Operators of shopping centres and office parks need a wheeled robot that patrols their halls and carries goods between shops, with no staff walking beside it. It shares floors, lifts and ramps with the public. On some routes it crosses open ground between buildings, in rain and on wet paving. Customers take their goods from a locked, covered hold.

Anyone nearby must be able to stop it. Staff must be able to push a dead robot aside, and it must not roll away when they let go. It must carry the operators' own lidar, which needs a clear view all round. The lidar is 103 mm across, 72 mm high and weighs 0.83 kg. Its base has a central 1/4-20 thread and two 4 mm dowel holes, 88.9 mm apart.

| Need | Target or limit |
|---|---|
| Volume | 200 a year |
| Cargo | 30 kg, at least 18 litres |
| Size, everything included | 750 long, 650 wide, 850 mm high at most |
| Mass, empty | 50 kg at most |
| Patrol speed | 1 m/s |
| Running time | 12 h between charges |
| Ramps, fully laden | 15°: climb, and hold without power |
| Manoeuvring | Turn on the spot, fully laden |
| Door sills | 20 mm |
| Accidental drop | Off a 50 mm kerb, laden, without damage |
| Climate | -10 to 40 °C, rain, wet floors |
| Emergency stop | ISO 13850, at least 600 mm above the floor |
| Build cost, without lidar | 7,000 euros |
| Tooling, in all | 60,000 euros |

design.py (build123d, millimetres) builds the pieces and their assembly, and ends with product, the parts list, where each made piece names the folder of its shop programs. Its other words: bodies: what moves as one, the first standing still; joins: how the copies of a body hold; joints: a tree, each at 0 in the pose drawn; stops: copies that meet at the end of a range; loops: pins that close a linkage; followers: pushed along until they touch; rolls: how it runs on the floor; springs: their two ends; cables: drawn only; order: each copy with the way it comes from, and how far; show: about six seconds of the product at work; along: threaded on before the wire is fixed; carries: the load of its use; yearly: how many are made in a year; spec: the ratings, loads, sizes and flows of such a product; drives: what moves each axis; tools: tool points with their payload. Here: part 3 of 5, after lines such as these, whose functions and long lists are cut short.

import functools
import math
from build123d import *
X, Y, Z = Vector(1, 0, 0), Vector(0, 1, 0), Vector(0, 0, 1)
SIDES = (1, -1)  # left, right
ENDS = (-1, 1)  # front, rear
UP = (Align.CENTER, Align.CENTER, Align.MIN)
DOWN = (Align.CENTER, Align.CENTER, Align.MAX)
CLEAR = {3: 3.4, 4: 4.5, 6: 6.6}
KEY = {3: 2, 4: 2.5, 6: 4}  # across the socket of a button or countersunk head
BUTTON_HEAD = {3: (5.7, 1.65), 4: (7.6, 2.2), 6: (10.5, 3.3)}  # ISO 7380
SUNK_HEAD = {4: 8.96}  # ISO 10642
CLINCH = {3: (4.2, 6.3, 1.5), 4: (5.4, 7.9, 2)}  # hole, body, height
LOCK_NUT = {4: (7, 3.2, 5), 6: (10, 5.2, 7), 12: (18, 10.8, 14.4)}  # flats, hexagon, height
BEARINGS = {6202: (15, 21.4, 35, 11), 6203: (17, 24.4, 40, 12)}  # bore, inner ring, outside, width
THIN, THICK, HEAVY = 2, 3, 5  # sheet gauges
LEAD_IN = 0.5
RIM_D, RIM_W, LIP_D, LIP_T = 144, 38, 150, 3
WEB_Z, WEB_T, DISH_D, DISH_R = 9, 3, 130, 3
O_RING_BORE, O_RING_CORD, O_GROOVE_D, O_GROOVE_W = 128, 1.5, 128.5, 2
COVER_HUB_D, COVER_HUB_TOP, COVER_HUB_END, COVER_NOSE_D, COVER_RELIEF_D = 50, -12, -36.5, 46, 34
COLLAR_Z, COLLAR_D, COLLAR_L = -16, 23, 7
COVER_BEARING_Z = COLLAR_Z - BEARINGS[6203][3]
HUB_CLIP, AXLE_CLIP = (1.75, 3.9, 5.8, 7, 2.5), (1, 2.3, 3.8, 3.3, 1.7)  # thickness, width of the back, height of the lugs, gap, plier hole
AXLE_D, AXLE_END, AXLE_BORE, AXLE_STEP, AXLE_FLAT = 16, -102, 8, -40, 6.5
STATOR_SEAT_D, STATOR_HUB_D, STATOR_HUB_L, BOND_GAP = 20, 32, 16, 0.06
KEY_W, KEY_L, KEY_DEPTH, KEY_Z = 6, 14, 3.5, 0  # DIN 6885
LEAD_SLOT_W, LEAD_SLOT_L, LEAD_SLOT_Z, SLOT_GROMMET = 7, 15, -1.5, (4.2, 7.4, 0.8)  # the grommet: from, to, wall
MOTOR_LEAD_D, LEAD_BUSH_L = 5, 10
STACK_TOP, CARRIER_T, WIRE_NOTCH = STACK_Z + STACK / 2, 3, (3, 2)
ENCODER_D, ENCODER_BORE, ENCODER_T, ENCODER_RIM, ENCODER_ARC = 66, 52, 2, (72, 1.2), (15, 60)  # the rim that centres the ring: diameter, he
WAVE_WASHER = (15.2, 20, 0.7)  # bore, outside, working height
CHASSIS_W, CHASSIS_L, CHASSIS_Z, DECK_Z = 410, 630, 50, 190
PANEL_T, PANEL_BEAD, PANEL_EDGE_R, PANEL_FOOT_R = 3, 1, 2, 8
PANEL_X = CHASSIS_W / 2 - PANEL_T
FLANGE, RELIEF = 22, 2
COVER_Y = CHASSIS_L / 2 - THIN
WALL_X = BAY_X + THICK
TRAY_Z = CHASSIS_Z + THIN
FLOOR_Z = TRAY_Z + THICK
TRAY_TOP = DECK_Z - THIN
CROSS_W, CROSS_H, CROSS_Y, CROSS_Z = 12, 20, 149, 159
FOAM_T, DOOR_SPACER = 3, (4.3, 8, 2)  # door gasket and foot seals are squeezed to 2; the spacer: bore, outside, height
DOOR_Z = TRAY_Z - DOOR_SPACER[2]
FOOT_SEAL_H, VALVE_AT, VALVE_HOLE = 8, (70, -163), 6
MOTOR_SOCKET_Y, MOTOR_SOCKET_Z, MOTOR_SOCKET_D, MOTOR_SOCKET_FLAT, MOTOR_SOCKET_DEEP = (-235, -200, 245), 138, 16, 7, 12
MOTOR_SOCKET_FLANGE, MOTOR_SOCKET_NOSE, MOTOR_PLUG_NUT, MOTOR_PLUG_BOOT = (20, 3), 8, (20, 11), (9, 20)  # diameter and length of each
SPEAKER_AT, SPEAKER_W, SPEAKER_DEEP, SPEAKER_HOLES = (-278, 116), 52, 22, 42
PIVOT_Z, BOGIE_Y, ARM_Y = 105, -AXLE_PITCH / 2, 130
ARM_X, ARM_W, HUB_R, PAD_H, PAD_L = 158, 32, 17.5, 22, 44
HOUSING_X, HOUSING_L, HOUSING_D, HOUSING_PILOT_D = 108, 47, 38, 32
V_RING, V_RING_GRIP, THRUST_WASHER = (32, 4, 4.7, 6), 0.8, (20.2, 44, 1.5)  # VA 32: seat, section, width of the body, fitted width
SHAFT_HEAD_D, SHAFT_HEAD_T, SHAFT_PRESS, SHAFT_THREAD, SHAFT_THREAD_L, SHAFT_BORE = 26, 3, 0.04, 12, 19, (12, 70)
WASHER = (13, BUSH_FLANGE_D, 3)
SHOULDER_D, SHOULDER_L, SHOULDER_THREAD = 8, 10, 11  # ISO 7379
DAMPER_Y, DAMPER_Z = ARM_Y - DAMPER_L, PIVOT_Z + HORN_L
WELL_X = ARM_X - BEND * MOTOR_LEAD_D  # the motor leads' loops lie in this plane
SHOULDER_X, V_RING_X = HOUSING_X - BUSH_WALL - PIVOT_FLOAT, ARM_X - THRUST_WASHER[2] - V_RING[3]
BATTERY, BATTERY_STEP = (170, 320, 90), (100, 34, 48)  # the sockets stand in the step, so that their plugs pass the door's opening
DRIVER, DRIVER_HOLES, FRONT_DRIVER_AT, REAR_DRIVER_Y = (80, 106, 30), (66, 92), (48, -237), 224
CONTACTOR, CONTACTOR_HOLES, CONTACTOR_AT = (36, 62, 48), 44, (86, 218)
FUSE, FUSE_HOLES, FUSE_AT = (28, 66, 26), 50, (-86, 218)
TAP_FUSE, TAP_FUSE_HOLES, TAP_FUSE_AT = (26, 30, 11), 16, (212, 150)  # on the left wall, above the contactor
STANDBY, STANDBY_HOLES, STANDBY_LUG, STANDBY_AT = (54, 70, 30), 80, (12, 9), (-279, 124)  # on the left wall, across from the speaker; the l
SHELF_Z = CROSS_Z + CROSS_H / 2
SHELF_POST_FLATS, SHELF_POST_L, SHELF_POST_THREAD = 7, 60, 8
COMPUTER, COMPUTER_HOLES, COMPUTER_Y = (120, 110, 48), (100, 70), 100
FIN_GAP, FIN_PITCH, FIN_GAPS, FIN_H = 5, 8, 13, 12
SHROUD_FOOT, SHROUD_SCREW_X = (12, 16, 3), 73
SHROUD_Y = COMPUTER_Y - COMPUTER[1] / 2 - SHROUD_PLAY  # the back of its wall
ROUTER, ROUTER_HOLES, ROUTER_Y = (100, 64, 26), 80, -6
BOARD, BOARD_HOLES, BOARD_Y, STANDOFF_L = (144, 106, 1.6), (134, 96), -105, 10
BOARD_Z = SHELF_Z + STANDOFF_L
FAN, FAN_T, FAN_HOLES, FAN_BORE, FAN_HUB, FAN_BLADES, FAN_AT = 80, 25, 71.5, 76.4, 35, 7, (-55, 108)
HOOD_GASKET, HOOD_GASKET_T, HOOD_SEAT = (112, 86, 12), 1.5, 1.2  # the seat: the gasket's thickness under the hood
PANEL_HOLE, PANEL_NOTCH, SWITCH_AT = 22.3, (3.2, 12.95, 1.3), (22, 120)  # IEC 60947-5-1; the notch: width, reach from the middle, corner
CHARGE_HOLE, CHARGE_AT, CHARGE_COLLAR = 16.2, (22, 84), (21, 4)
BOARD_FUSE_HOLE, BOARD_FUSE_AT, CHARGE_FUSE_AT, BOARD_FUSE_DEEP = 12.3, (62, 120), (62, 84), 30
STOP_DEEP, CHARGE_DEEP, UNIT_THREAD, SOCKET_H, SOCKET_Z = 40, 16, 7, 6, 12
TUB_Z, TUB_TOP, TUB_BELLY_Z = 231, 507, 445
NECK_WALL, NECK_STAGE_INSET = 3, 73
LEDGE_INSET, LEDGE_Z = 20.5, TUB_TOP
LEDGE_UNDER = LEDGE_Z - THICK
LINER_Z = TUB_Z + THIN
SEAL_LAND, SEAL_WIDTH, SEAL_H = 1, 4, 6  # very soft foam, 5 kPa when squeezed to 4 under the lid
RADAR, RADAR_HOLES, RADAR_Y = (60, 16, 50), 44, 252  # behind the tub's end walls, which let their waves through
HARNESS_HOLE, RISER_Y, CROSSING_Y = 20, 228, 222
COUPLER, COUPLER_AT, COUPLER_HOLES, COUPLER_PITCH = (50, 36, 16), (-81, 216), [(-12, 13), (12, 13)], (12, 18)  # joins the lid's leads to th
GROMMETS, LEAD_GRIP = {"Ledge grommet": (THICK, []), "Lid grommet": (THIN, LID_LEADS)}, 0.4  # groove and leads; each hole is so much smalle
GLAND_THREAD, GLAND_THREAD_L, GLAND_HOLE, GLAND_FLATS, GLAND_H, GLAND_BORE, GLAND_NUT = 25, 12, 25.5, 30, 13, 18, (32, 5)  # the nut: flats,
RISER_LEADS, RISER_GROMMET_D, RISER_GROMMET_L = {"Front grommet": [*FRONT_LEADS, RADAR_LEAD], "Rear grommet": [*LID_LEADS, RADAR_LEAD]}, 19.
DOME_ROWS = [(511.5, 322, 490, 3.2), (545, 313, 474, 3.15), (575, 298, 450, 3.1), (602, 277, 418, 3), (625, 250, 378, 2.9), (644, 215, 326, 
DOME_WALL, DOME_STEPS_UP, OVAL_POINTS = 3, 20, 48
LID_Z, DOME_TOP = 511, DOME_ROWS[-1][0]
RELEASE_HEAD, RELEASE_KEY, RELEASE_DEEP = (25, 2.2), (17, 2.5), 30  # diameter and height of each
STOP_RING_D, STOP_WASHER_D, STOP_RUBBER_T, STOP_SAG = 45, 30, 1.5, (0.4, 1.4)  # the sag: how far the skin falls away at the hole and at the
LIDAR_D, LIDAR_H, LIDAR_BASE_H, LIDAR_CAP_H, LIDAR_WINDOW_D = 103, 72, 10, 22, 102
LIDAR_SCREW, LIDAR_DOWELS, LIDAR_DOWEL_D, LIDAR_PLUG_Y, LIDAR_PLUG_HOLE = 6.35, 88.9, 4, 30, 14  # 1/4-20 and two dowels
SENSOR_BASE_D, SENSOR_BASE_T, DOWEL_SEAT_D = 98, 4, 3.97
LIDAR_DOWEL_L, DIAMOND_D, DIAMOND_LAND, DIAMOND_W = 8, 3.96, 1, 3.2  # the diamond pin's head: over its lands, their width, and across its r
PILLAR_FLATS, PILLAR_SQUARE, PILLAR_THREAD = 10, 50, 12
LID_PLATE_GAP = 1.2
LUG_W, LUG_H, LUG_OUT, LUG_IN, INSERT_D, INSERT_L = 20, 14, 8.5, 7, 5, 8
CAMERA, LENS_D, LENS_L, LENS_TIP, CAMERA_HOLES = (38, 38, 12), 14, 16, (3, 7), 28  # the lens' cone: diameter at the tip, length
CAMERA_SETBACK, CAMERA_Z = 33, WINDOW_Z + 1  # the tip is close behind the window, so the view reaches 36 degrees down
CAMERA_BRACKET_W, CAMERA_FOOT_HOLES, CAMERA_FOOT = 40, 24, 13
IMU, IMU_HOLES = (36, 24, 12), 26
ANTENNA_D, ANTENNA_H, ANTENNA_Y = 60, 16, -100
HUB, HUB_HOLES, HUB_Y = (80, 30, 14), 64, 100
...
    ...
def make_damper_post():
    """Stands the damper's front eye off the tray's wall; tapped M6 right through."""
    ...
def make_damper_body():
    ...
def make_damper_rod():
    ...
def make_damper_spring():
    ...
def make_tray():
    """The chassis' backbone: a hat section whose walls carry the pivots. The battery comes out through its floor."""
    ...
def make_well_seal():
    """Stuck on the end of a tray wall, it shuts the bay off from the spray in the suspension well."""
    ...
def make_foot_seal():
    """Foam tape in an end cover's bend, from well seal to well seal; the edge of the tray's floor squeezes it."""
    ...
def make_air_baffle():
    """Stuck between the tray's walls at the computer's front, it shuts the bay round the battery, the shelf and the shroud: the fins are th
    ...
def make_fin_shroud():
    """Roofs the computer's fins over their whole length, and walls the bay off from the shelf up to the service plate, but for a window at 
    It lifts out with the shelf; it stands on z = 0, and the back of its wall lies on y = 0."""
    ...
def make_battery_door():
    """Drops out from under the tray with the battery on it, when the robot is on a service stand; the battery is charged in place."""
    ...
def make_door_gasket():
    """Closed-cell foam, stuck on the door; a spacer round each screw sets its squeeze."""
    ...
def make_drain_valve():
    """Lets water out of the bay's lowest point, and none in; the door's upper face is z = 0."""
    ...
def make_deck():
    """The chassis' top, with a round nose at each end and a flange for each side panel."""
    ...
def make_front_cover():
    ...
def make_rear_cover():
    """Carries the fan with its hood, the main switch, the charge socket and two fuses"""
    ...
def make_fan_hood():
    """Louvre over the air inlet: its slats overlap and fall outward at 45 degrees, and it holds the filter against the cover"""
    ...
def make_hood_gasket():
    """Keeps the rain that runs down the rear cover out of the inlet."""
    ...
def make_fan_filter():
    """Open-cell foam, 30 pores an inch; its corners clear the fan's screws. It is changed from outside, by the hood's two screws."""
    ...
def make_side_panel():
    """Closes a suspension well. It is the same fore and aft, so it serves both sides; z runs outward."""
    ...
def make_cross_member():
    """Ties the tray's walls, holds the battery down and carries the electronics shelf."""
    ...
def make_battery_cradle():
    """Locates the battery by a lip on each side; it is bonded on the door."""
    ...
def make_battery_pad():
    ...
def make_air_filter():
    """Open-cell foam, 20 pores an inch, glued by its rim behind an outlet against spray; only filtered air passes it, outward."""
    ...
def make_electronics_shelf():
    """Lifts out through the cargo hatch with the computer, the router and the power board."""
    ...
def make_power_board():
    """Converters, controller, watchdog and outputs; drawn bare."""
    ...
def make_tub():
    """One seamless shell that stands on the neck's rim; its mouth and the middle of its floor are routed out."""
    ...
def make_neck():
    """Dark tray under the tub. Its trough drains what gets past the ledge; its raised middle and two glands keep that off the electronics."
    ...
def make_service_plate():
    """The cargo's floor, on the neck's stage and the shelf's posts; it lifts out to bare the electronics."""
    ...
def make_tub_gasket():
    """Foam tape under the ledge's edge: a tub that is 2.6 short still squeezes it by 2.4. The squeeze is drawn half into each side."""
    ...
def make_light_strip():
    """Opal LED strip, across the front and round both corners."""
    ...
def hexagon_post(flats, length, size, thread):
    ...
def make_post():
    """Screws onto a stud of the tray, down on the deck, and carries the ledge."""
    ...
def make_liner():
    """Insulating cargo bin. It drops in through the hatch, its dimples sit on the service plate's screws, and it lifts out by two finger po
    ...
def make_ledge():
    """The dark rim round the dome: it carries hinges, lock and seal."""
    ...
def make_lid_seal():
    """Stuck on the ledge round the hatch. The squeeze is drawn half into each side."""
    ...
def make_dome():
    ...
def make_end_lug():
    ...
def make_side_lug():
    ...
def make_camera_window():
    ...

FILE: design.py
def make_lid_plate():
    """The lid's floor: the hinges hold it, eight lugs tie it to the dome, and four pillars carry the lidar from it."""
    _, width, length, fullness = DOME_ROWS[0]
    inset = 2 * (DOME_WALL + LID_PLATE_GAP)
    points = oval(0, width - inset, length - inset - 1, fullness)
    with BuildPart() as plate:
        with BuildSketch():
            with BuildLine():
                for k in range(0, OVAL_POINTS, 2):
                    ThreePointArc(points[k - 1], points[k], points[k + 1])
            make_face()
            with Locations(*[(side * (STAY_X - THICK + STAY_FOOT / 2), STAY_Y) for side in SIDES]):
                RectangleRounded(STAY_FOOT, STAY_SLOT[1], THICK, mode=Mode.SUBTRACT)
        extrude(amount=THIN)
        holes(flat_at(PILLAR_HOLES, 0, Z) + [Pos(Z=-LID_Z) * place for place in LUG_SCREW_AT], CLEAR[4])
        holes(flat_at(STAY_HOLES, 0, Z), 4)
        holes(flat_at(MOVING_LEAF_HOLES + PIN_HOLES + IMU_SCREW_HOLES + HUB_SCREW_HOLES, 0, Z) + [Pos(Z=-LID_Z) * camera * place for camera in CAMERAS for place in CAMERA_FOOT_AT], CLEAR[3])
        holes([(0, CROSSING_Y, 0)], HARNESS_HOLE)
    return plate.part


def make_lid_stay():
    """A quadrant about the hinges that slides through the ledge, until its bumper ends the lid's swing. With one on each side, a push of 60 N on the open lid lifts each rail of the ledge with 76."""
    top, root, end = LID_Z + THIN, LID_Z - 2, BUMPER_AT[0].position
    with BuildPart() as stay:
        with BuildSketch(Plane.YZ.offset(STAY_X)):
            with BuildLine(mode=Mode.PRIVATE):
                middle = TangentArc((STAY_Y, root), (end.Y, end.Z), tangent=(0, -1))
            SlotArc(middle, STAY_W)
            with Locations((STAY_Y, root)):
                Rectangle(2 * STAY_W, 2 * STAY_W, align=(Align.CENTER, Align.MIN), mode=Mode.SUBTRACT)
        extrude(amount=THICK)
        extrude(folded(Plane.XZ.offset(-STAY_Y), [(STAY_X - STAY_FOOT, top), (STAY_X, top), (STAY_X, root)], THICK), STAY_W / 2, both=True)
        holes(flat_at(STAY_HOLES[:2], top, Z), CLEAR[4])
        holes(BUMPER_AT[:1], CLINCH[4][0])
    return stay.part


def make_right_lid_stay():
    """The same blank, with its foot bent the other way."""
    with BuildPart() as stay:
        mirror(make_lid_stay(), about=Plane.YZ)
    return stay.part


def make_lid_pillar():
    return hexagon_post(PILLAR_FLATS, DOME_TOP - DOME_WALL - LID_Z - THIN, 4, PILLAR_THREAD)


def make_sensor_base():
    """Bedded on sealant, it clamps the dome onto the pillars, and locates the lidar by a round dowel and a diamond pin."""
    with BuildPart() as base:
        Cylinder(SENSOR_BASE_D / 2, SENSOR_BASE_T, align=UP)
        holes([(0, 0, 0)], CLEAR[6])
        holes([(0, LIDAR_PLUG_Y, 0)], LIDAR_PLUG_HOLE)
        holes(flat_at(DOWEL_HOLES, 0, Z), DOWEL_SEAT_D)
        with Locations(*flat_at(PILLAR_HOLES, SENSOR_BASE_T, Z)):
            CounterSinkHole(CLEAR[4] / 2, SUNK_HEAD[4] / 2, counter_sink_angle=90)
    return base.part


def make_camera_bracket():
    foot = LID_Z + THIN - CAMERA_Z
    with BuildPart() as bracket:
        extrude(folded(Plane.YZ, [(CAMERA[1] / 2 + 1, 0), (foot, 0), (foot, -FLANGE)], THIN), CAMERA_BRACKET_W / 2, both=True)
        holes(CAMERA_SCREW_AT, CLEAR[3])
        holes(CAMERA_FOOT_AT, CLINCH[3][0])
        holes([(0, 0, 0)], 12)
    return bracket.part


def make_lid_pin():
    """Tapered pin that locates the lid; its shoulder is the hard seat when the lid is pushed down, and the front one's cone pushes the claw aside until it snaps into the neck."""
    seat, neck = LEDGE_Z - LID_Z, -PIN_NECK_Z
    with BuildPart() as pin:
        revolve(half_section([(0, 0), (PIN_SEAT_D, 0), (PIN_SEAT_D, seat), (PIN_D, seat), (PIN_D, neck), (PIN_NECK_D, neck), (PIN_NECK_D, neck - PIN_NECK_L), (PIN_D, neck - PIN_NECK_L),
                              (PIN_D, PIN_TIP[1] - PIN_L), (PIN_TIP[0], -PIN_L), (0, -PIN_L)]), Axis.Z)
        tapped_holes([(0, 0, 0)], 3, PIN_THREAD)
    return pin.part


def make_lock_claw():
    """Sprung catch: the lid latches when it is pushed shut, with or without power. The nose lies under the ledge, which takes the lid's pull; the servo's peg only pushes the tail to free it."""
    with BuildPart() as claw:
        with BuildSketch() as outline:
            with Locations((0, -CLAW_EDGE)):
                Rectangle(*CLAW_NOSE, align=Align.MAX)
                Rectangle(*CLAW_TAIL, align=Align.MIN)
            Circle(CLAW_HUB_D / 2)
            SlotCenterPoint((0, -CLAW_ARM[0] / 2), (0, 0), CLAW_ARM[1])
            fillet(outline.vertices().filter_by(lambda v: abs(v.X) > CLAW_HUB_D), 1.5)
        extrude(amount=THICK)
        holes([(0, 0, 0)], CLAW_PIVOT_D + 0.2)
        holes([(0, -CLAW_ARM[0], 0)], ANCHOR_D)
    return claw.part

def make_claw_spring():
    """Pulls the claw shut. Its hooks lie in the necks of two pins, the first at the origin."""
    radius, wire = CLAW_SPRING_D / 2, CLAW_SPRING_WIRE / 2
    eye = radius - wire - ANCHOR_NECK[0] / 2
    start = eye + radius + wire
    length = CLAW_SPRING_SPAN - 2 * start
    with BuildPart() as spring:
        with BuildLine() as centre:
            coil = Helix(length / CLAW_SPRING_COILS, length, radius, center=(0, 0, start))
            for end, z, way in ((0, eye, -1), (1, CLAW_SPRING_SPAN - eye, 1)):
                Spline(coil @ end, (radius, 0, z), tangents=(coil % end * way, Z * way))
                ThreePointArc((radius, 0, z), (0, 0, z + way * radius), (-0.8 * radius, 0, z - 0.6 * way * radius))
        path = centre.wire()
        with BuildSketch(Plane(path @ 0, z_dir=path % 0)):
            Circle(wire)
        sweep(path=path)
    return spring.part


def make_lock_bracket():
    """Hangs the lock's servo under the ledge."""
    (left, right), floor, foot = LOCK_SPAN, SERVO_Z - LEDGE_UNDER, 2 * LOCK_FOOT - THIN
    with BuildPart() as bracket:
        extrude(folded(Plane.XZ, [(right + foot, 0), (right, 0), (right, floor), (left, floor), (left, 0), (left - foot, 0)], THIN), LOCK_W / 2, both=True)
        with Locations((SERVO_X, 0, floor)):
            Box(SERVO[0] + 0.5, SERVO[1] + 0.5, 4 * THIN, mode=Mode.SUBTRACT)
        holes([(x, 0, 0) for x, _ in LOCK_FOOT_HOLES], CLEAR[4])
        holes([(x, y - LOCK_Y, floor) for x, y in SERVO_SCREW_HOLES], CLINCH[3][0])
    return bracket.part


# ---- Bought units


def unit_case(size, threads, screw=4, corner=4):
    """A unit's case, standing on z = 0, with tapped holes underneath."""
    with BuildSketch(mode=Mode.PRIVATE) as outline:
        RectangleRounded(*size[:2], corner)
    extrude(outline.sketch, size[2])
    if threads:
        holes(flat_at(threads, 0, Z), screw, UNIT_THREAD)


def sockets(places, width=14, height=9):
    """Keyed sockets that stand out from the faces at these places."""
    with Locations(*places):
        Box(width, height, SOCKET_H, align=UP)
    with Locations(*[place * Pos(Z=SOCKET_H) for place in places]):
        Box(width - 2, height - 2, 1, align=DOWN, mode=Mode.SUBTRACT)
    with Locations(*[place * Pos(0, height / 2) for place in places]):
        Box(3, 2, SOCKET_H, align=UP)


def make_battery():
    with BuildPart() as battery:
        unit_case(BATTERY, [], corner=8)
        chamfer(battery.edges().group_by(Axis.Z)[0], 2)
        fillet(battery.edges().group_by(Axis.Z)[-1], 3)
        with Locations((0, BATTERY[1] / 2, BATTERY[2])):
            Box(*BATTERY_STEP, align=(Align.CENTER, Align.MAX, Align.MAX), mode=Mode.SUBTRACT)
        sockets(BATTERY_SOCKETS, 18, 10)
    return battery.part


def make_motor_driver():
    with BuildPart() as driver:
        unit_case(DRIVER, corners(*DRIVER_HOLES))
        with Locations((0, 0, DRIVER[2])), GridLocations(0, 6, 1, 5):
            Box(DRIVER[0] - 10, 3, 6, align=DOWN, mode=Mode.SUBTRACT)
        sockets(DRIVER_SOCKETS, 18, 10)
    return driver.part


def make_contactor():
    with BuildPart() as contactor:
        unit_case((*CONTACTOR[:2], 10), [(0, end * CONTACTOR_HOLES / 2) for end in ENDS])
        Cylinder(CONTACTOR[0] / 2 - 1, CONTACTOR[2], align=UP)
        sockets(CONTACTOR_SOCKETS, 10, 8)
    return contactor.part


def make_fuse_holder():
    with BuildPart() as holder:
        unit_case(FUSE, [(0, end * FUSE_HOLES / 2) for end in ENDS])
        sockets(FUSE_SOCKETS, 12, 9)
    return holder.part


def make_tap_fuse():
    with BuildPart() as holder:
        unit_case(TAP_FUSE, TAP_FUSE_THREADS, 3, 3)
        sockets(TAP_FUSE_SOCKETS, 8, 6)
    return holder.part


def make_standby_battery():
    """Its screws go into two lugs beyond the case, clear of the cells."""
    with BuildPart() as battery:
        with BuildSketch():
            SlotCenterToCenter(STANDBY_HOLES, STANDBY_LUG[0], rotation=90)
        extrude(amount=STANDBY_LUG[1])
        unit_case(STANDBY, STANDBY_THREADS, 3)
        sockets([STANDBY_SOCKET], 10, 6)
    return battery.part


def make_computer():
    with BuildPart() as computer:
        unit_case(COMPUTER, corners(*COMPUTER_HOLES), corner=8)
        with Locations((0, 0, COMPUTER[2])), GridLocations(FIN_PITCH, 0, FIN_GAPS, 1):
            Box(FIN_GAP, COMPUTER[1], FIN_H, align=DOWN, mode=Mode.SUBTRACT)
        sockets(COMPUTER_SOCKETS)
    return computer.part


def make_router():
    with BuildPart() as router:
        unit_case(ROUTER, [(side * ROUTER_HOLES / 2, 0) for side in SIDES])
        sockets(ROUTER_SOCKETS)
    return router.part


def make_speaker():
    """Its face lies on z = 0, against the tray's wall."""
    with BuildPart() as speaker:
        unit_case((SPEAKER_W, SPEAKER_W, UNIT_THREAD + 1), corners(SPEAKER_HOLES, SPEAKER_HOLES), 3)
        Cylinder(SPEAKER_W / 2 - 6, SPEAKER_DEEP - SOCKET_H, align=UP)
        Cone(SPEAKER_W / 2 - 4, 8, UNIT_THREAD, align=UP, mode=Mode.SUBTRACT)
        sockets([Pos(Z=SPEAKER_DEEP - SOCKET_H)], 10, 6)
    return speaker.part


def make_fan_frame():
    with BuildPart() as frame:
        unit_case((FAN, FAN, FAN_T), [])
        Hole(FAN_BORE / 2)
        holes(flat_at(corners(FAN_HOLES, FAN_HOLES), 0, Z), 4.3, FAN_T)
        with PolarLocations(0, 2, 0, 180):
            Box(FAN - 1, 4, 3, align=UP)
        Cylinder(FAN_HUB / 2, 3, align=UP)
        Cylinder(4, FAN_T - 6, align=UP)
    return frame.part


def make_fan_rotor():
    with BuildPart() as rotor:
        with PolarLocations(FAN_HUB / 2 - 4, FAN_BLADES), Locations(Location((0, 0, FAN_T / 2 + 1), (45, 0, 0))):
            Box((FAN_BORE - FAN_HUB) / 2 + 2, 20, 1.2, align=(Align.MIN, Align.CENTER, Align.CENTER))
        with Locations((0, 0, 3.2)):
            Cylinder(FAN_HUB / 2, FAN_T - 5, align=UP)
        holes([(0, 0, 0)], 8.1, FAN_T - 5.9)
    return rotor.part


def panel_switch(hole, collar, deep):
    """A collar in front of the panel, and a threaded barrel that passes through it."""
    Cylinder(collar[0] / 2, collar[1], align=UP)
    Cylinder(int(hole) / 2, deep, align=DOWN)


def switch_lug(length):
    """Lies in the notch of the panel's hole."""
    with BuildSketch(mode=Mode.PRIVATE) as lug:
        RectangleRounded(PANEL_NOTCH[0] - 0.4, PANEL_NOTCH[1] - 0.3, PANEL_NOTCH[2], align=(Align.CENTER, Align.MIN))
    extrude(lug.sketch, -length)


def make_stop_button():
    with BuildPart() as button:
        panel_switch(PANEL_HOLE, (29.5, 11), STOP_DEEP)
        switch_lug(STOP_RUBBER_T + DOME_WALL - LEAD_IN)
        revolve(half_section([(0, 11), (18, 11), (18, 20), (40, 22), (40, 33), (30, 38), (0, 39)]), Axis.Z)
    return button.part


def make_stop_ring():
    """Seals the stop button on the dome; drawn as it lies on the skin."""
    (inner, outer), t = STOP_SAG, STOP_RUBBER_T
    with BuildPart() as ring:
        revolve(half_section([(0, -inner), (PANEL_HOLE, -inner), (STOP_RING_D, -outer), (STOP_RING_D, t - outer), (STOP_WASHER_D, t - inner), (0, t - inner)]), Axis.Z)
        switch_hole(Location())
    return ring.part


def make_release_button():
    """Frees all six brakes for as long as it is held, so that the robot can be pushed and can't run away."""
    with BuildPart() as button:
        panel_switch(PANEL_HOLE, RELEASE_HEAD, RELEASE_DEEP)
        chamfer(button.edges().group_by(Axis.Z)[-1], 0.8)
        Cylinder(RELEASE_KEY[0] / 2, RELEASE_KEY[1], align=UP)
    return button.part


def make_main_switch():
    with BuildPart() as switch:
        panel_switch(PANEL_HOLE, (29.5, 6), STOP_DEEP)
        switch_lug(THIN - LEAD_IN)
        Box(7, 26, 20, align=UP)
        fillet(switch.edges().group_by(Axis.Z)[-1], 2)
    return switch.part


def make_charge_socket():
    """Its contacts are sleeves, sunk in the insulator: plus, minus, and two that the charger's plug bridges, which keeps the drives off."""
    with BuildPart() as socket:
        panel_switch(CHARGE_HOLE, CHARGE_COLLAR, CHARGE_DEEP)
        revolve(half_section([(11.6, CHARGE_COLLAR[1]), (13.6, CHARGE_COLLAR[1]), (13.6, -5), (11.6, -5)]), Axis.Z, mode=Mode.SUBTRACT)
        holes(flat_at(ring_of(4, 3.4, 45), CHARGE_COLLAR[1], Z), 2, 9)
    return socket.part


def make_socket_cap():
    d, height = CHARGE_COLLAR
    with BuildPart() as cap:
        revolve(half_section([(d - 0.6, 0), (d + 4, 0), (d + 4, height + 2, 1), (0, height + 2), (0, height), (d - 0.6, height)]), Axis.Z)
    return cap.part


def make_board_fuse():
    with BuildPart() as holder:
        panel_switch(BOARD_FUSE_HOLE, (15, 3), BOARD_FUSE_DEEP)
        Cylinder(6, 10, align=UP)
    return holder.part


def make_shelf_post():
    with BuildPart() as post:
        add(panel_nut(4, SHELF_POST_FLATS, SHELF_POST_L))
        revolve(half_section([*shank(4, SHELF_POST_THREAD), (0, SHELF_POST_L - SHELF_POST_THREAD), (4, SHELF_POST_L - SHELF_POST_THREAD)]), Axis.Z)
    return post.part


def panel_nut(d, flats, height):
    with BuildPart() as nut:
        with BuildSketch():
            RegularPolygon(flats / 2, 6, major_radius=False)
            Circle(d / 2, mode=Mode.SUBTRACT)
        extrude(amount=height)
    return nut.part


def make_motor_socket():
    """Its sealed flange lies on the well's side of the wall, at z = 0; a flat clocks it in the hole."""
    d, (flange, land) = MOTOR_SOCKET_D, MOTOR_SOCKET_FLANGE
    nose = land + MOTOR_SOCKET_NOSE
    with BuildPart() as socket:
        revolve(half_section([(0, -MOTOR_SOCKET_DEEP), (d, -MOTOR_SOCKET_DEEP, LEAD_IN), (d, 0), (flange, 0), (flange, land), (d, land), (d, nose, LEAD_IN), (d - 4, nose, LEAD_IN), (d - 4, land), (0, land)]), Axis.Z)
        with Locations((MOTOR_SOCKET_FLAT, 0, 0)):
            Box(d, d, MOTOR_SOCKET_DEEP, align=(Align.MIN, Align.CENTER, Align.MAX), mode=Mode.SUBTRACT)
    return socket.part


def make_motor_plug():
    """Angled plug on a motor's lead, screwed onto its socket by a ring: a wheel comes off with its lead, and the bay stays shut."""
    d, land, (ring, length), elbow = MOTOR_SOCKET_D, MOTOR_SOCKET_FLANGE[1], MOTOR_PLUG_NUT, WELL_X - WALL_X
    with BuildPart() as plug:
        revolve(half_section([(d, land), (ring, land, LEAD_IN), (ring, land + length, LEAD_IN), (d, land + length), (d, elbow + d / 2, 2), (0, elbow + d / 2), (0, land + 1),
                              (d - 4.2, land + 1, LEAD_IN), (d - 4.2, land + MOTOR_SOCKET_NOSE + 1), (d, land + MOTOR_SOCKET_NOSE + 1)]), Axis.Z)
        with Locations(at((0, 0, elbow), X)):
            Cylinder(MOTOR_PLUG_BOOT[0] / 2, MOTOR_PLUG_BOOT[1], align=UP)
    return plug.part


def grommet(name):
    """Its groove runs from z = 0 up through the sheets. It is open, or seals and grips each lead in a hole of its own."""
    grip, leads = GROMMETS[name]
    bore, lip = 0 if leads else HARNESS_HOLE - 3, HARNESS_HOLE + 2
    with BuildPart() as ring:
        revolve(half_section([(bore, -1.5), (lip, -1.5, 0.5), (lip, 0), (HARNESS_HOLE, 0), (HARNESS_HOLE, grip), (lip, grip), (lip, grip + 1.5, 0.5), (bore, grip + 1.5)]), Axis.Z)
        for x, y, d in leads:
            holes([(x, y, 0)], d - LEAD_GRIP, 2 * grip)
    return ring.part


def make_riser_gland():
    """Split gland that closes round leads with their plugs on. Its sealing face lies on the trough's floor, at z = 0, and its mouth stands over any pool."""
    with BuildPart() as gland:
        add(panel_nut(GLAND_BORE, GLAND_FLATS, GLAND_H / 2))
        revolve(half_section([(GLAND_BORE, -GLAND_THREAD_L), (GLAND_THREAD, -GLAND_THREAD_L, LEAD_IN), (GLAND_THREAD, 0), (GLAND_FLATS - 2, 0), (GLAND_FLATS - 2, GLAND_H, 3), (GLAND_BORE, GLAND_H, LEAD_IN)]), Axis.Z)
    return gland.part


def riser_grommet(name):
    """The gland's slit insert, which it squeezes onto each lead; its top lies at z = 0."""
    with BuildPart() as insert:
        Cylinder(RISER_GROMMET_D / 2, RISER_GROMMET_L, align=DOWN)
        for x, y, d in RISER_LEADS[name]:
            holes([(x, y, 0)], d - LEAD_GRIP, RISER_GROMMET_L)
    return insert.part


def make_lidar_base():
    with BuildPart() as base:
        revolve(half_section([(0, 0), (LIDAR_D, 0, 1), (LIDAR_D, LIDAR_BASE_H, 0.5), (12, LIDAR_BASE_H), (12, LIDAR_H - LIDAR_CAP_H), (0, LIDAR_H - LIDAR_CAP_H)]), Axis.Z)
        holes([(0, 0, 0)], LIDAR_SCREW, 9)
        holes(flat_at(DOWEL_HOLES, 0, Z), LIDAR_DOWEL_D + 0.05, 5)
        holes([(0, LIDAR_PLUG_Y, 0)], 10, 2)
    return base.part


def make_diamond_pin():
    """Pressed in with its lands square to the line from the round dowel: the pair takes up 0.18 either way in the holes' distance, and holds the lidar's heading within 0.05 degrees."""
    land = math.sqrt(DIAMOND_D**2 - DIAMOND_LAND**2) / 2
    tip = land * DIAMOND_W / (DIAMOND_W - DIAMOND_LAND)
    with BuildPart() as pin:
        revolve(half_section([(0, 0), (LIDAR_DOWEL_D, 0, 0.3), (LIDAR_DOWEL_D, SENSOR_BASE_T), (DIAMOND_D, SENSOR_BASE_T), (DIAMOND_D, LIDAR_DOWEL_L, LEAD_IN), (0, LIDAR_DOWEL_L)]), Axis.Z)
        with BuildSketch(Plane.XY.offset(SENSOR_BASE_T)):
            Circle(LIDAR_DOWEL_D)
            Polygon((DIAMOND_W / 2, 0), (0, tip), (-DIAMOND_W / 2, 0), (0, -tip), mode=Mode.SUBTRACT)
        extrude(amount=LIDAR_DOWEL_L, mode=Mode.SUBTRACT)
    return pin.part


def make_lidar_window():
    return sleeve(LIDAR_WINDOW_D - 4, LIDAR_WINDOW_D, LIDAR_H - LIDAR_BASE_H - LIDAR_CAP_H)


def make_lidar_cap():
    with BuildPart() as cap:
        Cylinder(LIDAR_D / 2, LIDAR_CAP_H, align=UP)
        fillet(cap.edges().group_by(Axis.Z)[-1], 3)
    return cap.part


def make_lidar_rotor():
    height = LIDAR_H - LIDAR_BASE_H - LIDAR_CAP_H - 0.4
    with BuildPart() as rotor:
        Box(64, 60, height, align=UP)
        with Locations(*[at((side * 15, -30, height / 2), -Y) for side in SIDES]):
            Cylinder(13, 6, align=UP)
        Hole(6.05)
    return rotor.part


def make_camera():
    tip = CAMERA[2] + LENS_L
    with BuildPart() as camera:
        unit_case(CAMERA, corners(CAMERA_HOLES, CAMERA_HOLES)[::3], 3, 3)
        revolve(half_section([(0, 0), (LENS_D, 0), (LENS_D, tip - LENS_TIP[1]), (LENS_TIP[0], tip), (0, tip)]), Axis.Z)
    return camera.part


def make_inertial_unit():
    with BuildPart() as unit:
        unit_case(IMU, IMU_SCREW_HOLES, 3, 2)
        sockets([IMU_SOCKET], 10, 6)
    return unit.part


def make_usb_hub():
    with BuildPart() as hub:
        unit_case(HUB, [(side * HUB_HOLES / 2, 0) for side in SIDES], 3, 3)
        sockets(HUB_SOCKETS, 14, 7)
    return hub.part


def make_antenna():
    with BuildPart() as antenna:
        Cylinder(ANTENNA_D / 2, ANTENNA_H, align=UP)
        fillet(antenna.edges().group_by(Axis.Z)[-1], 6)
    return antenna.part


def make_lid_sensor():
    with BuildPart() as sensor:
        unit_case(LID_SENSOR, [], corner=2)
        sockets([LID_SENSOR_SOCKET], 10, 6)
    return sensor.part


def make_radar():
    """Watches the floor and what is low, from 110 before the nose on, where lidar and cameras can't."""
    with BuildPart() as radar:
        unit_case(RADAR, RADAR_THREADS, 3, 3)
        sockets([RADAR_SOCKET], 10, 6)
    return radar.part


def make_harness_coupler():
    with BuildPart() as coupler:
        unit_case(COUPLER, COUPLER_HOLES, 3, 2)
        for row in COUPLER_SOCKETS:
            sockets(row)
    return coupler.part


def hinge_leaf(side, z):
    """One leaf of a friction hinge, with its half of the barrel; the pin lies along x."""
    with Locations((side * (HINGE_LEAF_W / 2 + 0.1), 0, 0)):
        Cylinder(HINGE_D / 2, HINGE_LEAF_W, rotation=(0, 90, 0))
        with Locations((0, 0, z)):
            Box(HINGE_LEAF_W, HINGE_LEAF_L, HINGE_LEAF_T, align=(Align.CENTER, Align.MAX, Align.MIN))
    holes([(side * x, -y, z) for x, y in HINGE_HOLES], 3)


def make_hinge_fixed_leaf():
    with BuildPart() as leaf:
        hinge_leaf(1, -HINGE_RISE)
        with Locations(at((1, 0, 0), -X)):
            Cylinder(2.5, HINGE_LEAF_W, align=UP)
    return leaf.part


def make_hinge_moving_leaf():
    with BuildPart() as leaf:
        hinge_leaf(-1, LID_Z - LEDGE_Z - HINGE_RISE - HINGE_LEAF_T)
        holes([at((0, 0, 0), X)], 5, 2 * HINGE_LEAF_W)
    return leaf.part


def make_servo_case():
    """The underside of its ears lies on z = 0, and its output on the z axis."""
    with BuildPart() as case:
        with Locations((SERVO_X - HORN_X, 0, 0)):
            with Locations((0, 0, SERVO_RISE)):
                Box(*SERVO, align=DOWN)
            Box(SERVO_EARS, SERVO[1] - 2, SERVO_EAR_T, align=UP)
            holes(flat_at(corners(*SERVO_HOLES), 0, Z), CLEAR[3])
        Cylinder(6.5, SERVO_RISE + 1.6, align=UP)
        holes([(0, 0, SERVO_RISE)], 6, 4)
        sockets([SERVO_SOCKET], 10, 6)
    return case.part


def make_servo_horn():
    with BuildPart() as horn:
        revolve(half_section([(0, SERVO_RISE - 4), (5.9, SERVO_RISE - 4), (5.9, SERVO_HORN - 4), (SERVO_HORN_D, SERVO_HORN - 4), (SERVO_HORN_D, SERVO_HORN), (0, SERVO_HORN)]), Axis.Z)
        holes(flat_at(PEG_AT, SERVO_HORN, Z), 3, 4)
    return horn.part


def make_ejector_case():
    """Its flange lies on the ledge, at z = 0."""
    bore, way, floor = EJECTOR_PISTON[0] + 0.1, EJECTOR_PIN_D + 0.1, -EJECTOR_GUIDE - EJECTOR_STROKE - EJECTOR_PISTON[1] - EJECTOR_SPARE
    with BuildPart() as case:
        revolve(half_section([*shank(EJECTOR_D, EJECTOR_L), (0, floor), (bore, floor), (bore, -EJECTOR_GUIDE), (way, -EJECTOR_GUIDE), (way, 2), (EJECTOR_D + 4, 2), (EJECTOR_D + 4, 0)]), Axis.Z)
    return case.part


def make_ejector_pin():
    """Once the claw lets go it lifts the lid, far enough for fingers to get under the dome's rim."""
    (d, height), top, tip = EJECTOR_PISTON, -EJECTOR_GUIDE - EJECTOR_STROKE, LID_Z - LEDGE_Z
    with BuildPart() as pin:
        revolve(half_section([(0, top - height), (d, top - height), (d, top), (EJECTOR_PIN_D, top), (EJECTOR_PIN_D, tip, 1.5), (0, tip)]), Axis.Z)
    return pin.part


# ---- Standard parts


def hexagon_socket(z, flats, depth):
    with BuildSketch(Plane.XY.offset(z), mode=Mode.PRIVATE) as socket:
        RegularPolygon(flats / 2, 6, major_radius=False)
    extrude(socket.sketch, -depth, mode=Mode.SUBTRACT)


def shank(d, length):
    return [(d, 0), (d, -length, 0.1 * d), (0, -length)]


@functools.cache
def button_screw(d, length):
    head, height = BUTTON_HEAD[d]
    with BuildPart() as screw:
        revolve(half_section([*shank(d, length), (0, height), (0.42 * head, height), (0.7 * head, 0.75 * height), (0.91 * head, 0.4 * height), (head, 0.15 * height), (head, 0)]), Axis.Z)
        hexagon_socket(height, KEY[d], 0.6 * height)
    return screw.part


def cap_screw(d, length, head, key):
    with BuildPart() as screw:
        revolve(half_section([*shank(d, length), (0, d), (head, d, 0.5), (head, 0)]), Axis.Z)
        hexagon_socket(d, key, 0.55 * d)
    return screw.part


def sunk_screw(d, length):
    with BuildPart() as screw:
        revolve(half_section([(0, 0), (SUNK_HEAD[d], 0), (d, (d - SUNK_HEAD[d]) / 2), *shank(d, length)[1:]]), Axis.Z)
        hexagon_socket(0, KEY[d], 0.4 * d)
    return screw.part


def make_shoulder_screw():
    top = SHOULDER_L + 5.5
    with BuildPart() as screw:
        revolve(half_section([*shank(6, SHOULDER_THREAD), (0, top), (13, top, 0.5), (13, SHOULDER_L), (SHOULDER_D, SHOULDER_L), (SHOULDER_D, 0)]), Axis.Z)
        hexagon_socket(top, KEY[6], 3.3)
    return screw.part


def make_claw_pivot():
    shoulder, (head, height) = THICK + CLAW_PLAY, CLAW_PIVOT_HEAD
    with BuildPart() as screw:
        revolve(half_section([*shank(4, CLAW_PIVOT_THREAD), (0, shoulder + height), (head, shoulder + height, 0.5), (head, shoulder), (CLAW_PIVOT_D, shoulder), (CLAW_PIVOT_D, 0)]), Axis.Z)
        hexagon_socket(shoulder + height, KEY[4], 2)
    return screw.part


def make_ledge_screw():
    """No hexagon key enters it: only the maker's driver frees ledge and lid together, if the lock has no power."""
    with BuildPart() as screw:
        add(button_screw(6, 16))
        Cylinder(1, BUTTON_HEAD[6][1], align=UP)
    return screw.part


def necked_pin(length):
    """Grooved pin with a neck for a spring's hook; its free end is at z = 0."""
    neck, width, middle = ANCHOR_NECK
    low, high = middle - width / 2, middle + width / 2
    with BuildPart() as pin:
        revolve(half_section([(0, 0), (ANCHOR_D, 0, 0.3), (ANCHOR_D, low), (neck, low), (neck, high), (ANCHOR_D, high), (ANCHOR_D, length, 0.3), (0, length)]), Axis.Z)
    return pin.part


@functools.cache
def clinch_nut(d):
    hole, body, height = CLINCH[d]
    with BuildPart() as nut:
        revolve(half_section([(d, -0.9), (hole, -0.9), (hole, 0), (body, 0), (body, height), (d, height)]), Axis.Z)
    return nut.part


def make_insert():
    with BuildPart() as insert:
        Cylinder(INSERT_D / 2, INSERT_L, align=DOWN)
        Hole(2)
    return insert.part


def lock_nut(d):
    flats, hexagon, height = LOCK_NUT[d]
    with BuildPart() as nut:
        add(panel_nut(d, flats, hexagon))
        revolve(half_section([(d, hexagon), (0.94 * flats, hexagon), (0.8 * flats, height), (d, height)]), Axis.Z)
    return nut.part


def rod(d, length):
    with BuildPart() as pin:
        revolve(half_section([(0, 0), (d, 0), (d, length, 0.1 * d), (0, length)]), Axis.Z)
    return pin.part


def inner_ring(number):
    bore, ring, _, width = BEARINGS[number]
    return sleeve(bore, ring, width)


def outer_ring(number):
    _, ring, outside, width = BEARINGS[number]
    with BuildPart() as outer:
        revolve(half_section([(ring + 0.1, 0), (outside, 0, 0.3), (outside, width, 0.3), (ring + 0.1, width)]), Axis.Z)
    return outer.part


# ---- The robot

if __name__ == "__main__":

    def copies(piece, places):
        return [place * piece for place in places]

    def in_each(frames, *places):
        return [frame * place for frame in frames for place in places]

    CLAMPS = in_each(WHEELS, CLAMP_AT)
    BUFFERS = in_each(PIVOTS, *BUFFER_AT)
    INNER_BEARINGS = in_each(WHEELS, Pos(Z=COVER_BEARING_Z))
    NOSE_SCREWS_AT = NOSE_SCREW_AT[-1] + NOSE_SCREW_AT[1]
    CAMERA_FEET = in_each(CAMERAS, *CAMERA_FOOT_AT)
    LIDAR_Z = DOME_TOP + SENSOR_BASE_T

    assembly = Compound(children=[
        Location() * make_tray(),  # Tray-1
        *copies(rod(6, 15), STUD_AT),  # Post stud
        *copies(rod(6, 18), WALL_STUD_AT),  # Wall stud
        *copies(clinch_nut(4), flat_at(DECK_HOLES, TRAY_TOP - THICK, -Z) + flat_at(COVER_FOOT_HOLES, FLOOR_Z, Z)),  # Tray nut
        *copies(clinch_nut(4), flat_at(DOOR_HOLES, FLOOR_Z, Z)),  # Door nut
        *copies(make_well_seal(), WELL_SEALS),  # Well seal
        *copies(make_cross_member(), [Pos(0, end * CROSS_Y, CROSS_Z) for end in ENDS]),  # Cross member
        *copies(button_screw(6, 16), CROSS_SCREW_AT),  # Cross member screw
        *copies(make_motor_socket(), MOTOR_SOCKET_AT),  # Motor socket
        *copies(make_motor_plug(), MOTOR_SOCKET_AT),  # Motor plug
        *copies(panel_nut(MOTOR_SOCKET_D, 19, 2.8), beneath(MOTOR_SOCKET_AT, THICK)),  # Gland nut
        *copies(make_stop_bracket(), in_each(PIVOTS, Pos(Z=WALL_X))),  # Stop bracket
        *copies(make_buffer(), BUFFERS),  # Buffer
        *copies(button_screw(6, 10), beneath(BUFFERS, HEAVY)),  # Buffer screw
        *copies(make_pivot_housing(), in_each(PIVOTS, Pos(Z=HOUSING_X))),  # Pivot housing
        *copies(button_screw(6, 16), HOUSING_SCREW_AT),  # Housing screw
        *copies(lock_nut(6), WALL_NUT_AT),  # Wall nut
        *copies(make_pivot_bush(), in_each(PIVOTS, at((0, 0, HOUSING_X), -Z), Pos(Z=HOUSING_X + HOUSING_L))),  # Pivot bush
        *copies(make_v_ring(), in_each(PIVOTS, Pos(Z=V_RING_X))),  # V-ring
        *copies(make_thrust_washer(), in_each(PIVOTS, Pos(Z=ARM_X - THRUST_WASHER[2]))),  # Thrust washer
        *copies(make_pivot_shaft(), in_each(PIVOTS, Pos(Z=ARM_X + ARM_W))),  # Pivot shaft
        *copies(make_pivot_washer(), in_each(PIVOTS, Pos(Z=SHOULDER_X - WASHER[2]))),  # Pivot washer
        *copies(lock_nut(SHAFT_THREAD), in_each(PIVOTS, at((0, 0, SHOULDER_X - WASHER[2]), -Z))),  # Pivot nut
        *copies(make_bogie(), in_each(PIVOTS[::2], Pos(Z=ARM_X + ARM_W / 2))),  # Bogie
        *copies(make_rear_arm(), [at((side * (ARM_X + ARM_W / 2), ARM_Y, PIVOT_Z), X, Y) for side in SIDES]),  # Rear arm
        *copies(make_damper_post(), [outboard(side, WALL_X, DAMPER_Y, DAMPER_Z) for side in SIDES]),  # Damper post
        *copies(button_screw(6, 16), DAMPER_POST_SCREW_AT),  # Damper post screw
        *copies(make_damper_body(), DAMPERS),  # Damper body
        *copies(make_damper_rod(), DAMPERS),  # Damper rod
        *copies(make_damper_spring(), DAMPERS),  # Damper spring
        *copies(make_shoulder_screw(), [outboard(side, ARM_X - SHOULDER_L, DAMPER_Y, DAMPER_Z) for side in SIDES]),  # Post shoulder screw

        *copies(make_shoulder_screw(), [at((side * ARM_X, ARM_Y, DAMPER_Z), -side * X) for side in SIDES]),  # Horn shoulder screw
        *copies(make_axle(), WHEELS),  # Axle
        *copies(make_slot_grommet(), in_each(WHEELS, Pos(Z=LEAD_SLOT_Z))),  # Slot grommet
        *copies(sleeve(MOTOR_LEAD_D - LEAD_GRIP, AXLE_BORE, LEAD_BUSH_L), in_each(WHEELS, Pos(Z=AXLE_END))),  # Lead bush
        *copies(make_stator_key(), in_each(WHEELS, at((0, KEY_DEPTH - STATOR_SEAT_D / 2, KEY_Z), -Y, Z))),  # Stator key
        *copies(make_stator_core(), WHEELS),  # Stator core
        *copies(make_stator_winding(), WHEELS),  # Stator winding
        *copies(make_encoder_head(), in_each(WHEELS, Location((0, 0, STACK_TOP), ENCODER_ARC[0]))),  # Encoder head
        *copies(make_hall_board(), WHEELS),  # Hall board
        *copies(make_brake_body(), WHEELS),  # Brake body
        *copies(make_brake_disc(), WHEELS),  # Brake disc
        *copies(button_screw(3, 8), in_each(WHEELS, *flat_at(BRAKE_HOLES, STACK_TOP, Z))),  # Brake screw
        *copies(sleeve(*WAVE_WASHER), in_each(WHEELS, Pos(Z=WEB_Z - WAVE_WASHER[2]))),  # Wave washer
        *copies(make_motor_cup(), WHEELS),  # Motor cup
        *copies(make_magnet_ring(), WHEELS),  # Magnet ring
        *copies(sleeve(ENCODER_BORE, ENCODER_D, ENCODER_T), in_each(WHEELS, Pos(Z=WEB_Z - ENCODER_T))),  # Encoder ring
        *copies(outer_ring(6202), in_each(WHEELS, Pos(Z=WEB_Z))),  # Cup bearing outer
        *copies(inner_ring(6202), in_each(WHEELS, Pos(Z=WEB_Z))),  # Cup bearing inner
        *copies(make_motor_cover(), WHEELS),  # Motor cover
        *copies(outer_ring(6203), INNER_BEARINGS),  # Cover bearing outer
        *copies(inner_ring(6203), INNER_BEARINGS),  # Cover bearing inner
        *copies(make_hub_circlip(), in_each(WHEELS, Pos(Z=COLLAR_Z))),  # Hub circlip
        *copies(make_axle_circlip(), in_each(WHEELS, Pos(Z=COVER_BEARING_Z - AXLE_CLIP[0]))),  # Axle circlip
        *copies(make_lip_seal(), in_each(WHEELS, Pos(Z=COVER_HUB_END))),  # Lip seal
        *copies(make_o_ring(), in_each(WHEELS, Pos(Z=(O_GROOVE_W - RIM_W) / 2))),  # Cover O-ring
        *copies(button_screw(3, 10), in_each(WHEELS, *COVER_SCREW_AT)),  # Motor cover screw
        *copies(make_tyre(), WHEELS),  # Tyre
        *copies(make_wheel_cap(), WHEELS),  # Wheel cap
        *copies(button_screw(3, 8), in_each(WHEELS, *CAP_SCREW_AT)),  # Wheel cap screw
        *copies(make_axle_clamp(), CLAMPS),  # Axle clamp
        *copies(cap_screw(6, 20, 10, 5), in_each(CLAMPS, *CLAMP_SCREW_AT)),  # Clamp screw
        Pos(Z=DOOR_Z - THIN) * make_battery_door(),  # Battery door-1
        Pos(Z=DOOR_Z) * make_door_gasket(),  # Door gasket-1
        *copies(sleeve(*DOOR_SPACER), flat_at(DOOR_HOLES, DOOR_Z, Z)),  # Door spacer
        Pos(*VALVE_AT, DOOR_Z) * make_drain_valve(),  # Drain valve-1
        *copies(button_screw(4, 10), flat_at(DOOR_HOLES, DOOR_Z - THIN, -Z)),  # Door screw
        Pos(Z=DOOR_Z) * make_battery_cradle(),  # Battery cradle-1
        BATTERY_PLACE * make_battery(),  # Battery-1
        *copies(make_battery_pad(), [Pos(0, end * CROSS_Y, CROSS_Z - CROSS_H / 2) for end in ENDS]),  # Battery pad
        *copies(make_motor_driver(), DRIVERS),  # Motor driver
        *copies(button_screw(4, 8), DRIVER_SCREW_AT),  # Driver screw
        Pos(*CONTACTOR_AT, FLOOR_Z) * make_contactor(),  # Contactor-1
        Pos(*FUSE_AT, FLOOR_Z) * make_fuse_holder(),  # Fuse holder-1
        *copies(button_screw(4, 8), SWITCHGEAR_SCREW_AT),  # Switchgear screw
        TAP_FUSE_PLACE * make_tap_fuse(),  # Tap fuse-1
        STANDBY_PLACE * make_standby_battery(),  # Standby battery-1
        *copies(button_screw(3, 8), WALL_SCREW_AT),  # Wall screw
        *copies(make_air_filter(), OUTLETS),  # Air filter
        BAFFLE_PLACE * make_air_baffle(),  # Air baffle-1
        beneath([SPEAKER_PLACE], 0)[0] * make_speaker(),  # Speaker-1
        *copies(button_screw(3, 8), SPEAKER_SCREW_AT),  # Speaker screw
        Pos(Z=SHELF_Z) * make_electronics_shelf(),  # Electronics shelf-1
        *copies(make_shelf_post(), flat_at(SHELF_HOLES, SHELF_Z + THIN, Z)),  # Shelf post
        Pos(0, COMPUTER_Y, SHELF_Z + THIN) * make_computer(),  # Computer-1
        Pos(0, SHROUD_Y, SHELF_Z + THIN) * make_fin_shroud(),  # Fin shroud-1
        *copies(clinch_nut(3), flat_at(SHROUD_HOLES, SHELF_Z, -Z)),  # Shroud nut
        *copies(button_screw(3, 8), flat_at(SHROUD_HOLES, SHELF_Z + THIN + SHROUD_FOOT[2], Z)),  # Shroud screw
        Pos(0, ROUTER_Y, SHELF_Z + THIN) * make_router(),  # Router-1
        *copies(button_screw(4, 8), flat_at(UNIT_HOLES, SHELF_Z, -Z)),  # Unit screw
        *copies(sleeve(3, CLINCH[3][0], STANDOFF_L), flat_at(STANDOFF_HOLES, SHELF_Z, Z)),  # Board standoff
        Pos(0, BOARD_Y, BOARD_Z) * make_power_board(),  # Power board-1
        *copies(button_screw(3, 6), flat_at(STANDOFF_HOLES, BOARD_Z + BOARD[2], Z)),  # Board screw
        Location() * make_front_cover(),  # Front cover-1
        Location() * make_rear_cover(),  # Rear cover-1
        *copies(make_foot_seal(), [Location((0, end * (COVER_Y - THIN), TRAY_Z), 90 - 90 * end) for end in ENDS]),  # Foot seal
        *copies(clinch_nut(3), beneath(NOSE_SCREWS_AT, 2 * THIN)),  # Nose nut
        *copies(clinch_nut(4), beneath(PANEL_LOW_AT, PANEL_T + THIN)),  # Cover nut
        *copies(button_screw(4, 8), flat_at(COVER_FOOT_HOLES, CHASSIS_Z, -Z)),  # Cover screw
        FAN_PLACE * at((0, 0, -THIN), -Z) * make_fan_frame(),  # Fan frame-1
        FAN_PLACE * at((0, 0, -THIN), -Z) * make_fan_rotor(),  # Fan rotor-1
        *copies(button_screw(4, 35), FAN_SCREW_AT),  # Fan screw
        *copies(lock_nut(4), beneath(FAN_SCREW_AT, THIN + FAN_T)),  # Fan nut
        FAN_PLACE * make_fan_filter(),  # Fan filter-1
        FAN_PLACE * make_hood_gasket(),  # Hood gasket-1
        FAN_PLACE * Pos(Z=HOOD_SEAT) * make_fan_hood(),  # Fan hood-1
        *copies(clinch_nut(4), HOOD_NUT_AT),  # Hood nut
        *copies(button_screw(4, 25), HOOD_SCREW_AT),  # Hood screw
        SWITCH_PLACE * make_main_switch(),  # Main switch-1
        *copies(panel_nut(22, 26, 4), [STOP_INSIDE * Pos(Z=STOP_RUBBER_T), *beneath([SWITCH_PLACE], THIN), RELEASE_INSIDE * Pos(Z=STOP_RUBBER_T)]),  # Switch nut
        CHARGE_PLACE * make_charge_socket(),  # Charge socket-1
        *copies(panel_nut(16, 19, 2.5), beneath([CHARGE_PLACE], THIN)),  # Socket nut
        CHARGE_PLACE * make_socket_cap(),  # Socket cap-1
        FUSE_PLACES[0] * make_board_fuse(),  # Board fuse-1
        FUSE_PLACES[1] * make_board_fuse(),  # Charge fuse-1
        *copies(panel_nut(12, 15, 2.5), beneath(FUSE_PLACES, THIN)),  # Fuse nut
        Location() * make_deck(),  # Deck-1
        *copies(clinch_nut(4), beneath(PANEL_TOP_AT, PANEL_T + THIN)),  # Deck nut
        *copies(button_screw(3, 6), NOSE_SCREWS_AT),  # Nose screw
        *copies(make_side_panel(), [outboard(side, PANEL_X, 0, 0) for side in SIDES]),  # Side panel
        *copies(button_screw(4, 10), PANEL_TOP_AT + PANEL_LOW_AT),  # Panel screw
        Location() * make_neck(),  # Neck-1
        *copies(make_riser_gland(), GLANDS),  # Riser gland
        *copies(panel_nut(GLAND_THREAD, *GLAND_NUT), beneath(GLANDS, NECK_WALL + THIN)),  # Riser nut
        GLANDS[0] * Pos(Z=GLAND_H - LEAD_IN) * riser_grommet("Front grommet"),  # Front grommet-1
        GLANDS[1] * Pos(Z=GLAND_H - LEAD_IN) * riser_grommet("Rear grommet"),  # Rear grommet-1
        Location() * make_light_strip(),  # Light strip-1
        *copies(button_screw(4, 12), flat_at(DECK_HOLES, DECK_Z + NECK_WALL, Z)),  # Deck screw
        *copies(make_post(), flat_at(POST_HOLES, DECK_Z, Z)),  # Post
        Location() * make_tub(),  # Tub-1
        *copies(make_radar(), RADARS),  # Radar
        *copies(button_screw(3, 8), RADAR_SCREW_AT),  # Radar screw
        Location() * make_tub_gasket(),  # Tub gasket-1
        Pos(Z=TUB_Z) * make_service_plate(),  # Service plate-1
        *copies(button_screw(4, 8), flat_at(SHELF_HOLES, LINER_Z, Z)),  # Service screw
        Pos(Z=LINER_Z) * make_liner(),  # Liner-1
        Pos(Z=LEDGE_UNDER) * make_ledge(),  # Ledge-1
        *copies(make_ledge_screw(), flat_at(POST_HOLES, LEDGE_Z, Z)),  # Ledge screw
        Pos(0, CROSSING_Y, LEDGE_UNDER) * grommet("Ledge grommet"),  # Ledge grommet-1
        COUPLER_PLACE * make_harness_coupler(),  # Harness coupler-1
        *copies(button_screw(3, 8), COUPLER_SCREW_AT),  # Coupler screw
        Pos(Z=(LEDGE_Z + LID_Z - SEAL_H) / 2) * make_lid_seal(),  # Lid seal-1
        LID_SENSOR_PLACE * make_lid_sensor(),  # Lid sensor-1
        EJECTOR_PLACE * make_ejector_case(),  # Ejector case-1
        EJECTOR_PLACE * make_ejector_pin(),  # Ejector pin-1
        *copies(panel_nut(EJECTOR_D, 18, 6), beneath([EJECTOR_PLACE], THICK)),  # Ejector nut
        Pos(0, LOCK_Y, LEDGE_UNDER) * make_lock_bracket(),  # Lock bracket-1
        *copies(clinch_nut(4), flat_at(LOCK_NUT_HOLES, LEDGE_Z, Z)),  # Lock nut
        *copies(button_screw(4, 8), flat_at(LOCK_FOOT_HOLES, LEDGE_UNDER - THIN, -Z)),  # Lock screw
        SERVO_PLACE * make_servo_case(),  # Servo case-1
        SERVO_PLACE * make_servo_horn(),  # Servo horn-1
        *copies(clinch_nut(3), flat_at(SERVO_SCREW_HOLES, SERVO_Z - THIN, -Z)),  # Servo nut
        *copies(button_screw(3, 8), flat_at(SERVO_SCREW_HOLES, SERVO_Z + SERVO_EAR_T, Z)),  # Servo screw
        CLAW_PLACE * make_lock_claw(),  # Lock claw-1
        SERVO_PLACE * Pos(*PEG_AT[0], SERVO_HORN) * cap_screw(3, 5, 5.5, 2.5),  # Claw screw-1
        at((CLAW_L, LOCK_Y, LEDGE_UNDER), -Z) * make_claw_pivot(),  # Claw pivot-1
        Pos(CLAW_L, LOCK_Y - CLAW_ARM[0], ANCHOR_Z) * necked_pin(CLAW_PIN_L),  # Claw pin-1
        *copies(necked_pin(LEDGE_PIN_L), flat_at(LEDGE_PINS, ANCHOR_Z, Z)),  # Ledge pin
        CLAW_SPRING_PLACE * make_claw_spring(),  # Claw spring-1
        *copies(make_hinge_fixed_leaf(), HINGES),  # Hinge fixed leaf
        *copies(make_hinge_moving_leaf(), HINGES),  # Hinge moving leaf
        *copies(button_screw(3, 6), flat_at(FIXED_LEAF_HOLES, LEDGE_UNDER, -Z)),  # Fixed leaf screw
        *copies(button_screw(3, 5), flat_at(MOVING_LEAF_HOLES, LID_Z + THIN, Z)),  # Moving leaf screw
        Pos(Z=LID_Z) * make_lid_plate(),  # Lid plate-1
        Pos(0, CROSSING_Y, LID_Z) * grommet("Lid grommet"),  # Lid grommet-1
        Location() * make_lid_stay(),  # Lid stay-1
        Location() * make_right_lid_stay(),  # Right lid stay-1
        *copies(rod(4, 12), flat_at(STAY_HOLES, LID_Z, Z)),  # Stay stud
        *copies(lock_nut(4), flat_at(STAY_HOLES, LID_Z + THIN + THICK, Z)),  # Stay nut
        *copies(sleeve(4.3, BUMPER_D, BUMPER_L), BUMPER_AT),  # Stay bumper
        *copies(clinch_nut(4), beneath(BUMPER_AT, THICK)),  # Bumper nut
        *copies(button_screw(4, 10), in_each(BUMPER_AT, Pos(Z=BUMPER_L))),  # Bumper screw
        *copies(make_lid_pin(), flat_at(PIN_HOLES, LID_Z, Z)),  # Lid pin
        *copies(button_screw(3, 6), flat_at(PIN_HOLES, LID_Z + THIN, Z)),  # Pin screw
        at((LID_SENSOR_X, LOCK_Y, LID_Z), -Z) * rod(6, 3),  # Lid magnet-1
        *copies(make_camera_bracket(), CAMERAS),  # Camera bracket
        *copies(clinch_nut(3), beneath(CAMERA_FEET, 2 * THIN)),  # Bracket nut
        *copies(button_screw(3, 6), CAMERA_FEET),  # Bracket screw
        *copies(make_camera(), CAMERAS),  # Camera
        *copies(button_screw(3, 8), in_each(CAMERAS, *CAMERA_SCREW_AT)),  # Camera screw
        Pos(Z=LID_Z + THIN) * make_inertial_unit(),  # Inertial unit-1
        *copies(button_screw(3, 8), flat_at(IMU_SCREW_HOLES, LID_Z, -Z)),  # Inertial unit screw
        Pos(0, HUB_Y, LID_Z + THIN) * make_usb_hub(),  # USB hub-1
        *copies(button_screw(3, 8), flat_at(HUB_SCREW_HOLES, LID_Z, -Z)),  # Hub screw
        Pos(0, ANTENNA_Y, LID_Z + THIN) * make_antenna(),  # Antenna-1
        *copies(make_lid_pillar(), flat_at(PILLAR_HOLES, LID_Z + THIN, Z)),  # Lid pillar
        *copies(button_screw(4, 12), flat_at(PILLAR_HOLES, LID_Z, -Z)),  # Pillar screw
        Location() * make_dome(),  # Dome-1
        STOP_COLLAR * make_stop_button(),  # Stop button-1
        STOP_PLACE * make_stop_ring(),  # Stop ring-1
        RELEASE_COLLAR * make_release_button(),  # Release button-1
        *copies(sleeve(PANEL_HOLE, STOP_WASHER_D, STOP_RUBBER_T), [STOP_INSIDE, RELEASE_INSIDE, RELEASE_COLLAR * Pos(Z=-STOP_RUBBER_T)]),  # Stop washer
        *copies(make_end_lug(), LUG_AT["End lug"]),  # End lug
        *copies(make_side_lug(), LUG_AT["Side lug"]),  # Side lug
        *copies(make_insert(), in_each(LUG_SCREW_AT, Pos(Z=-THIN))),  # Lug insert
        *copies(button_screw(4, 8), LUG_SCREW_AT),  # Lug screw
        *copies(make_camera_window(), in_each(WINDOW_AT, Pos(Z=-DOME_WALL))),  # Camera window
        Pos(Z=DOME_TOP) * make_sensor_base(),  # Sensor base-1
        *copies(sunk_screw(4, 16), flat_at(PILLAR_HOLES, LIDAR_Z, Z)),  # Sensor base screw
        Pos(*DOWEL_HOLES[0], DOME_TOP) * rod(LIDAR_DOWEL_D, LIDAR_DOWEL_L),  # Lidar dowel-1
        Pos(*DOWEL_HOLES[1], DOME_TOP) * make_diamond_pin(),  # Diamond pin-1
        Pos(Z=LIDAR_Z) * make_lidar_base(),  # Lidar base-1
        Pos(Z=LIDAR_Z + LIDAR_BASE_H) * make_lidar_window(),  # Lidar window-1
        Pos(Z=LIDAR_Z + LIDAR_H - LIDAR_CAP_H) * make_lidar_cap(),  # Lidar cap-1
        Pos(Z=LIDAR_Z + LIDAR_BASE_H + 0.2) * make_lidar_rotor(),  # Lidar rotor-1
        at((0, 0, DOME_TOP), -Z) * cap_screw(LIDAR_SCREW, 11.1, 9.5, 4.76),  # Lidar screw-1
    ])


# ---- Pieces, joints and assembly, as the shop lists them

WHEEL_NAMES = [f"{side} {axle} wheel" for side in ("left", "right") for axle in ("front", "middle", "rear")]
ARM_NAMES = [f"{side} {arm}" for side in ("left", "right") for arm in ("bogie", "rear arm")]
ARM_COPIES = ["Bogie-1", "Rear arm-1", "Bogie-2", "Rear arm-2"]
ARM_OF_WHEEL = [0, 0, 1, 2, 2, 3]
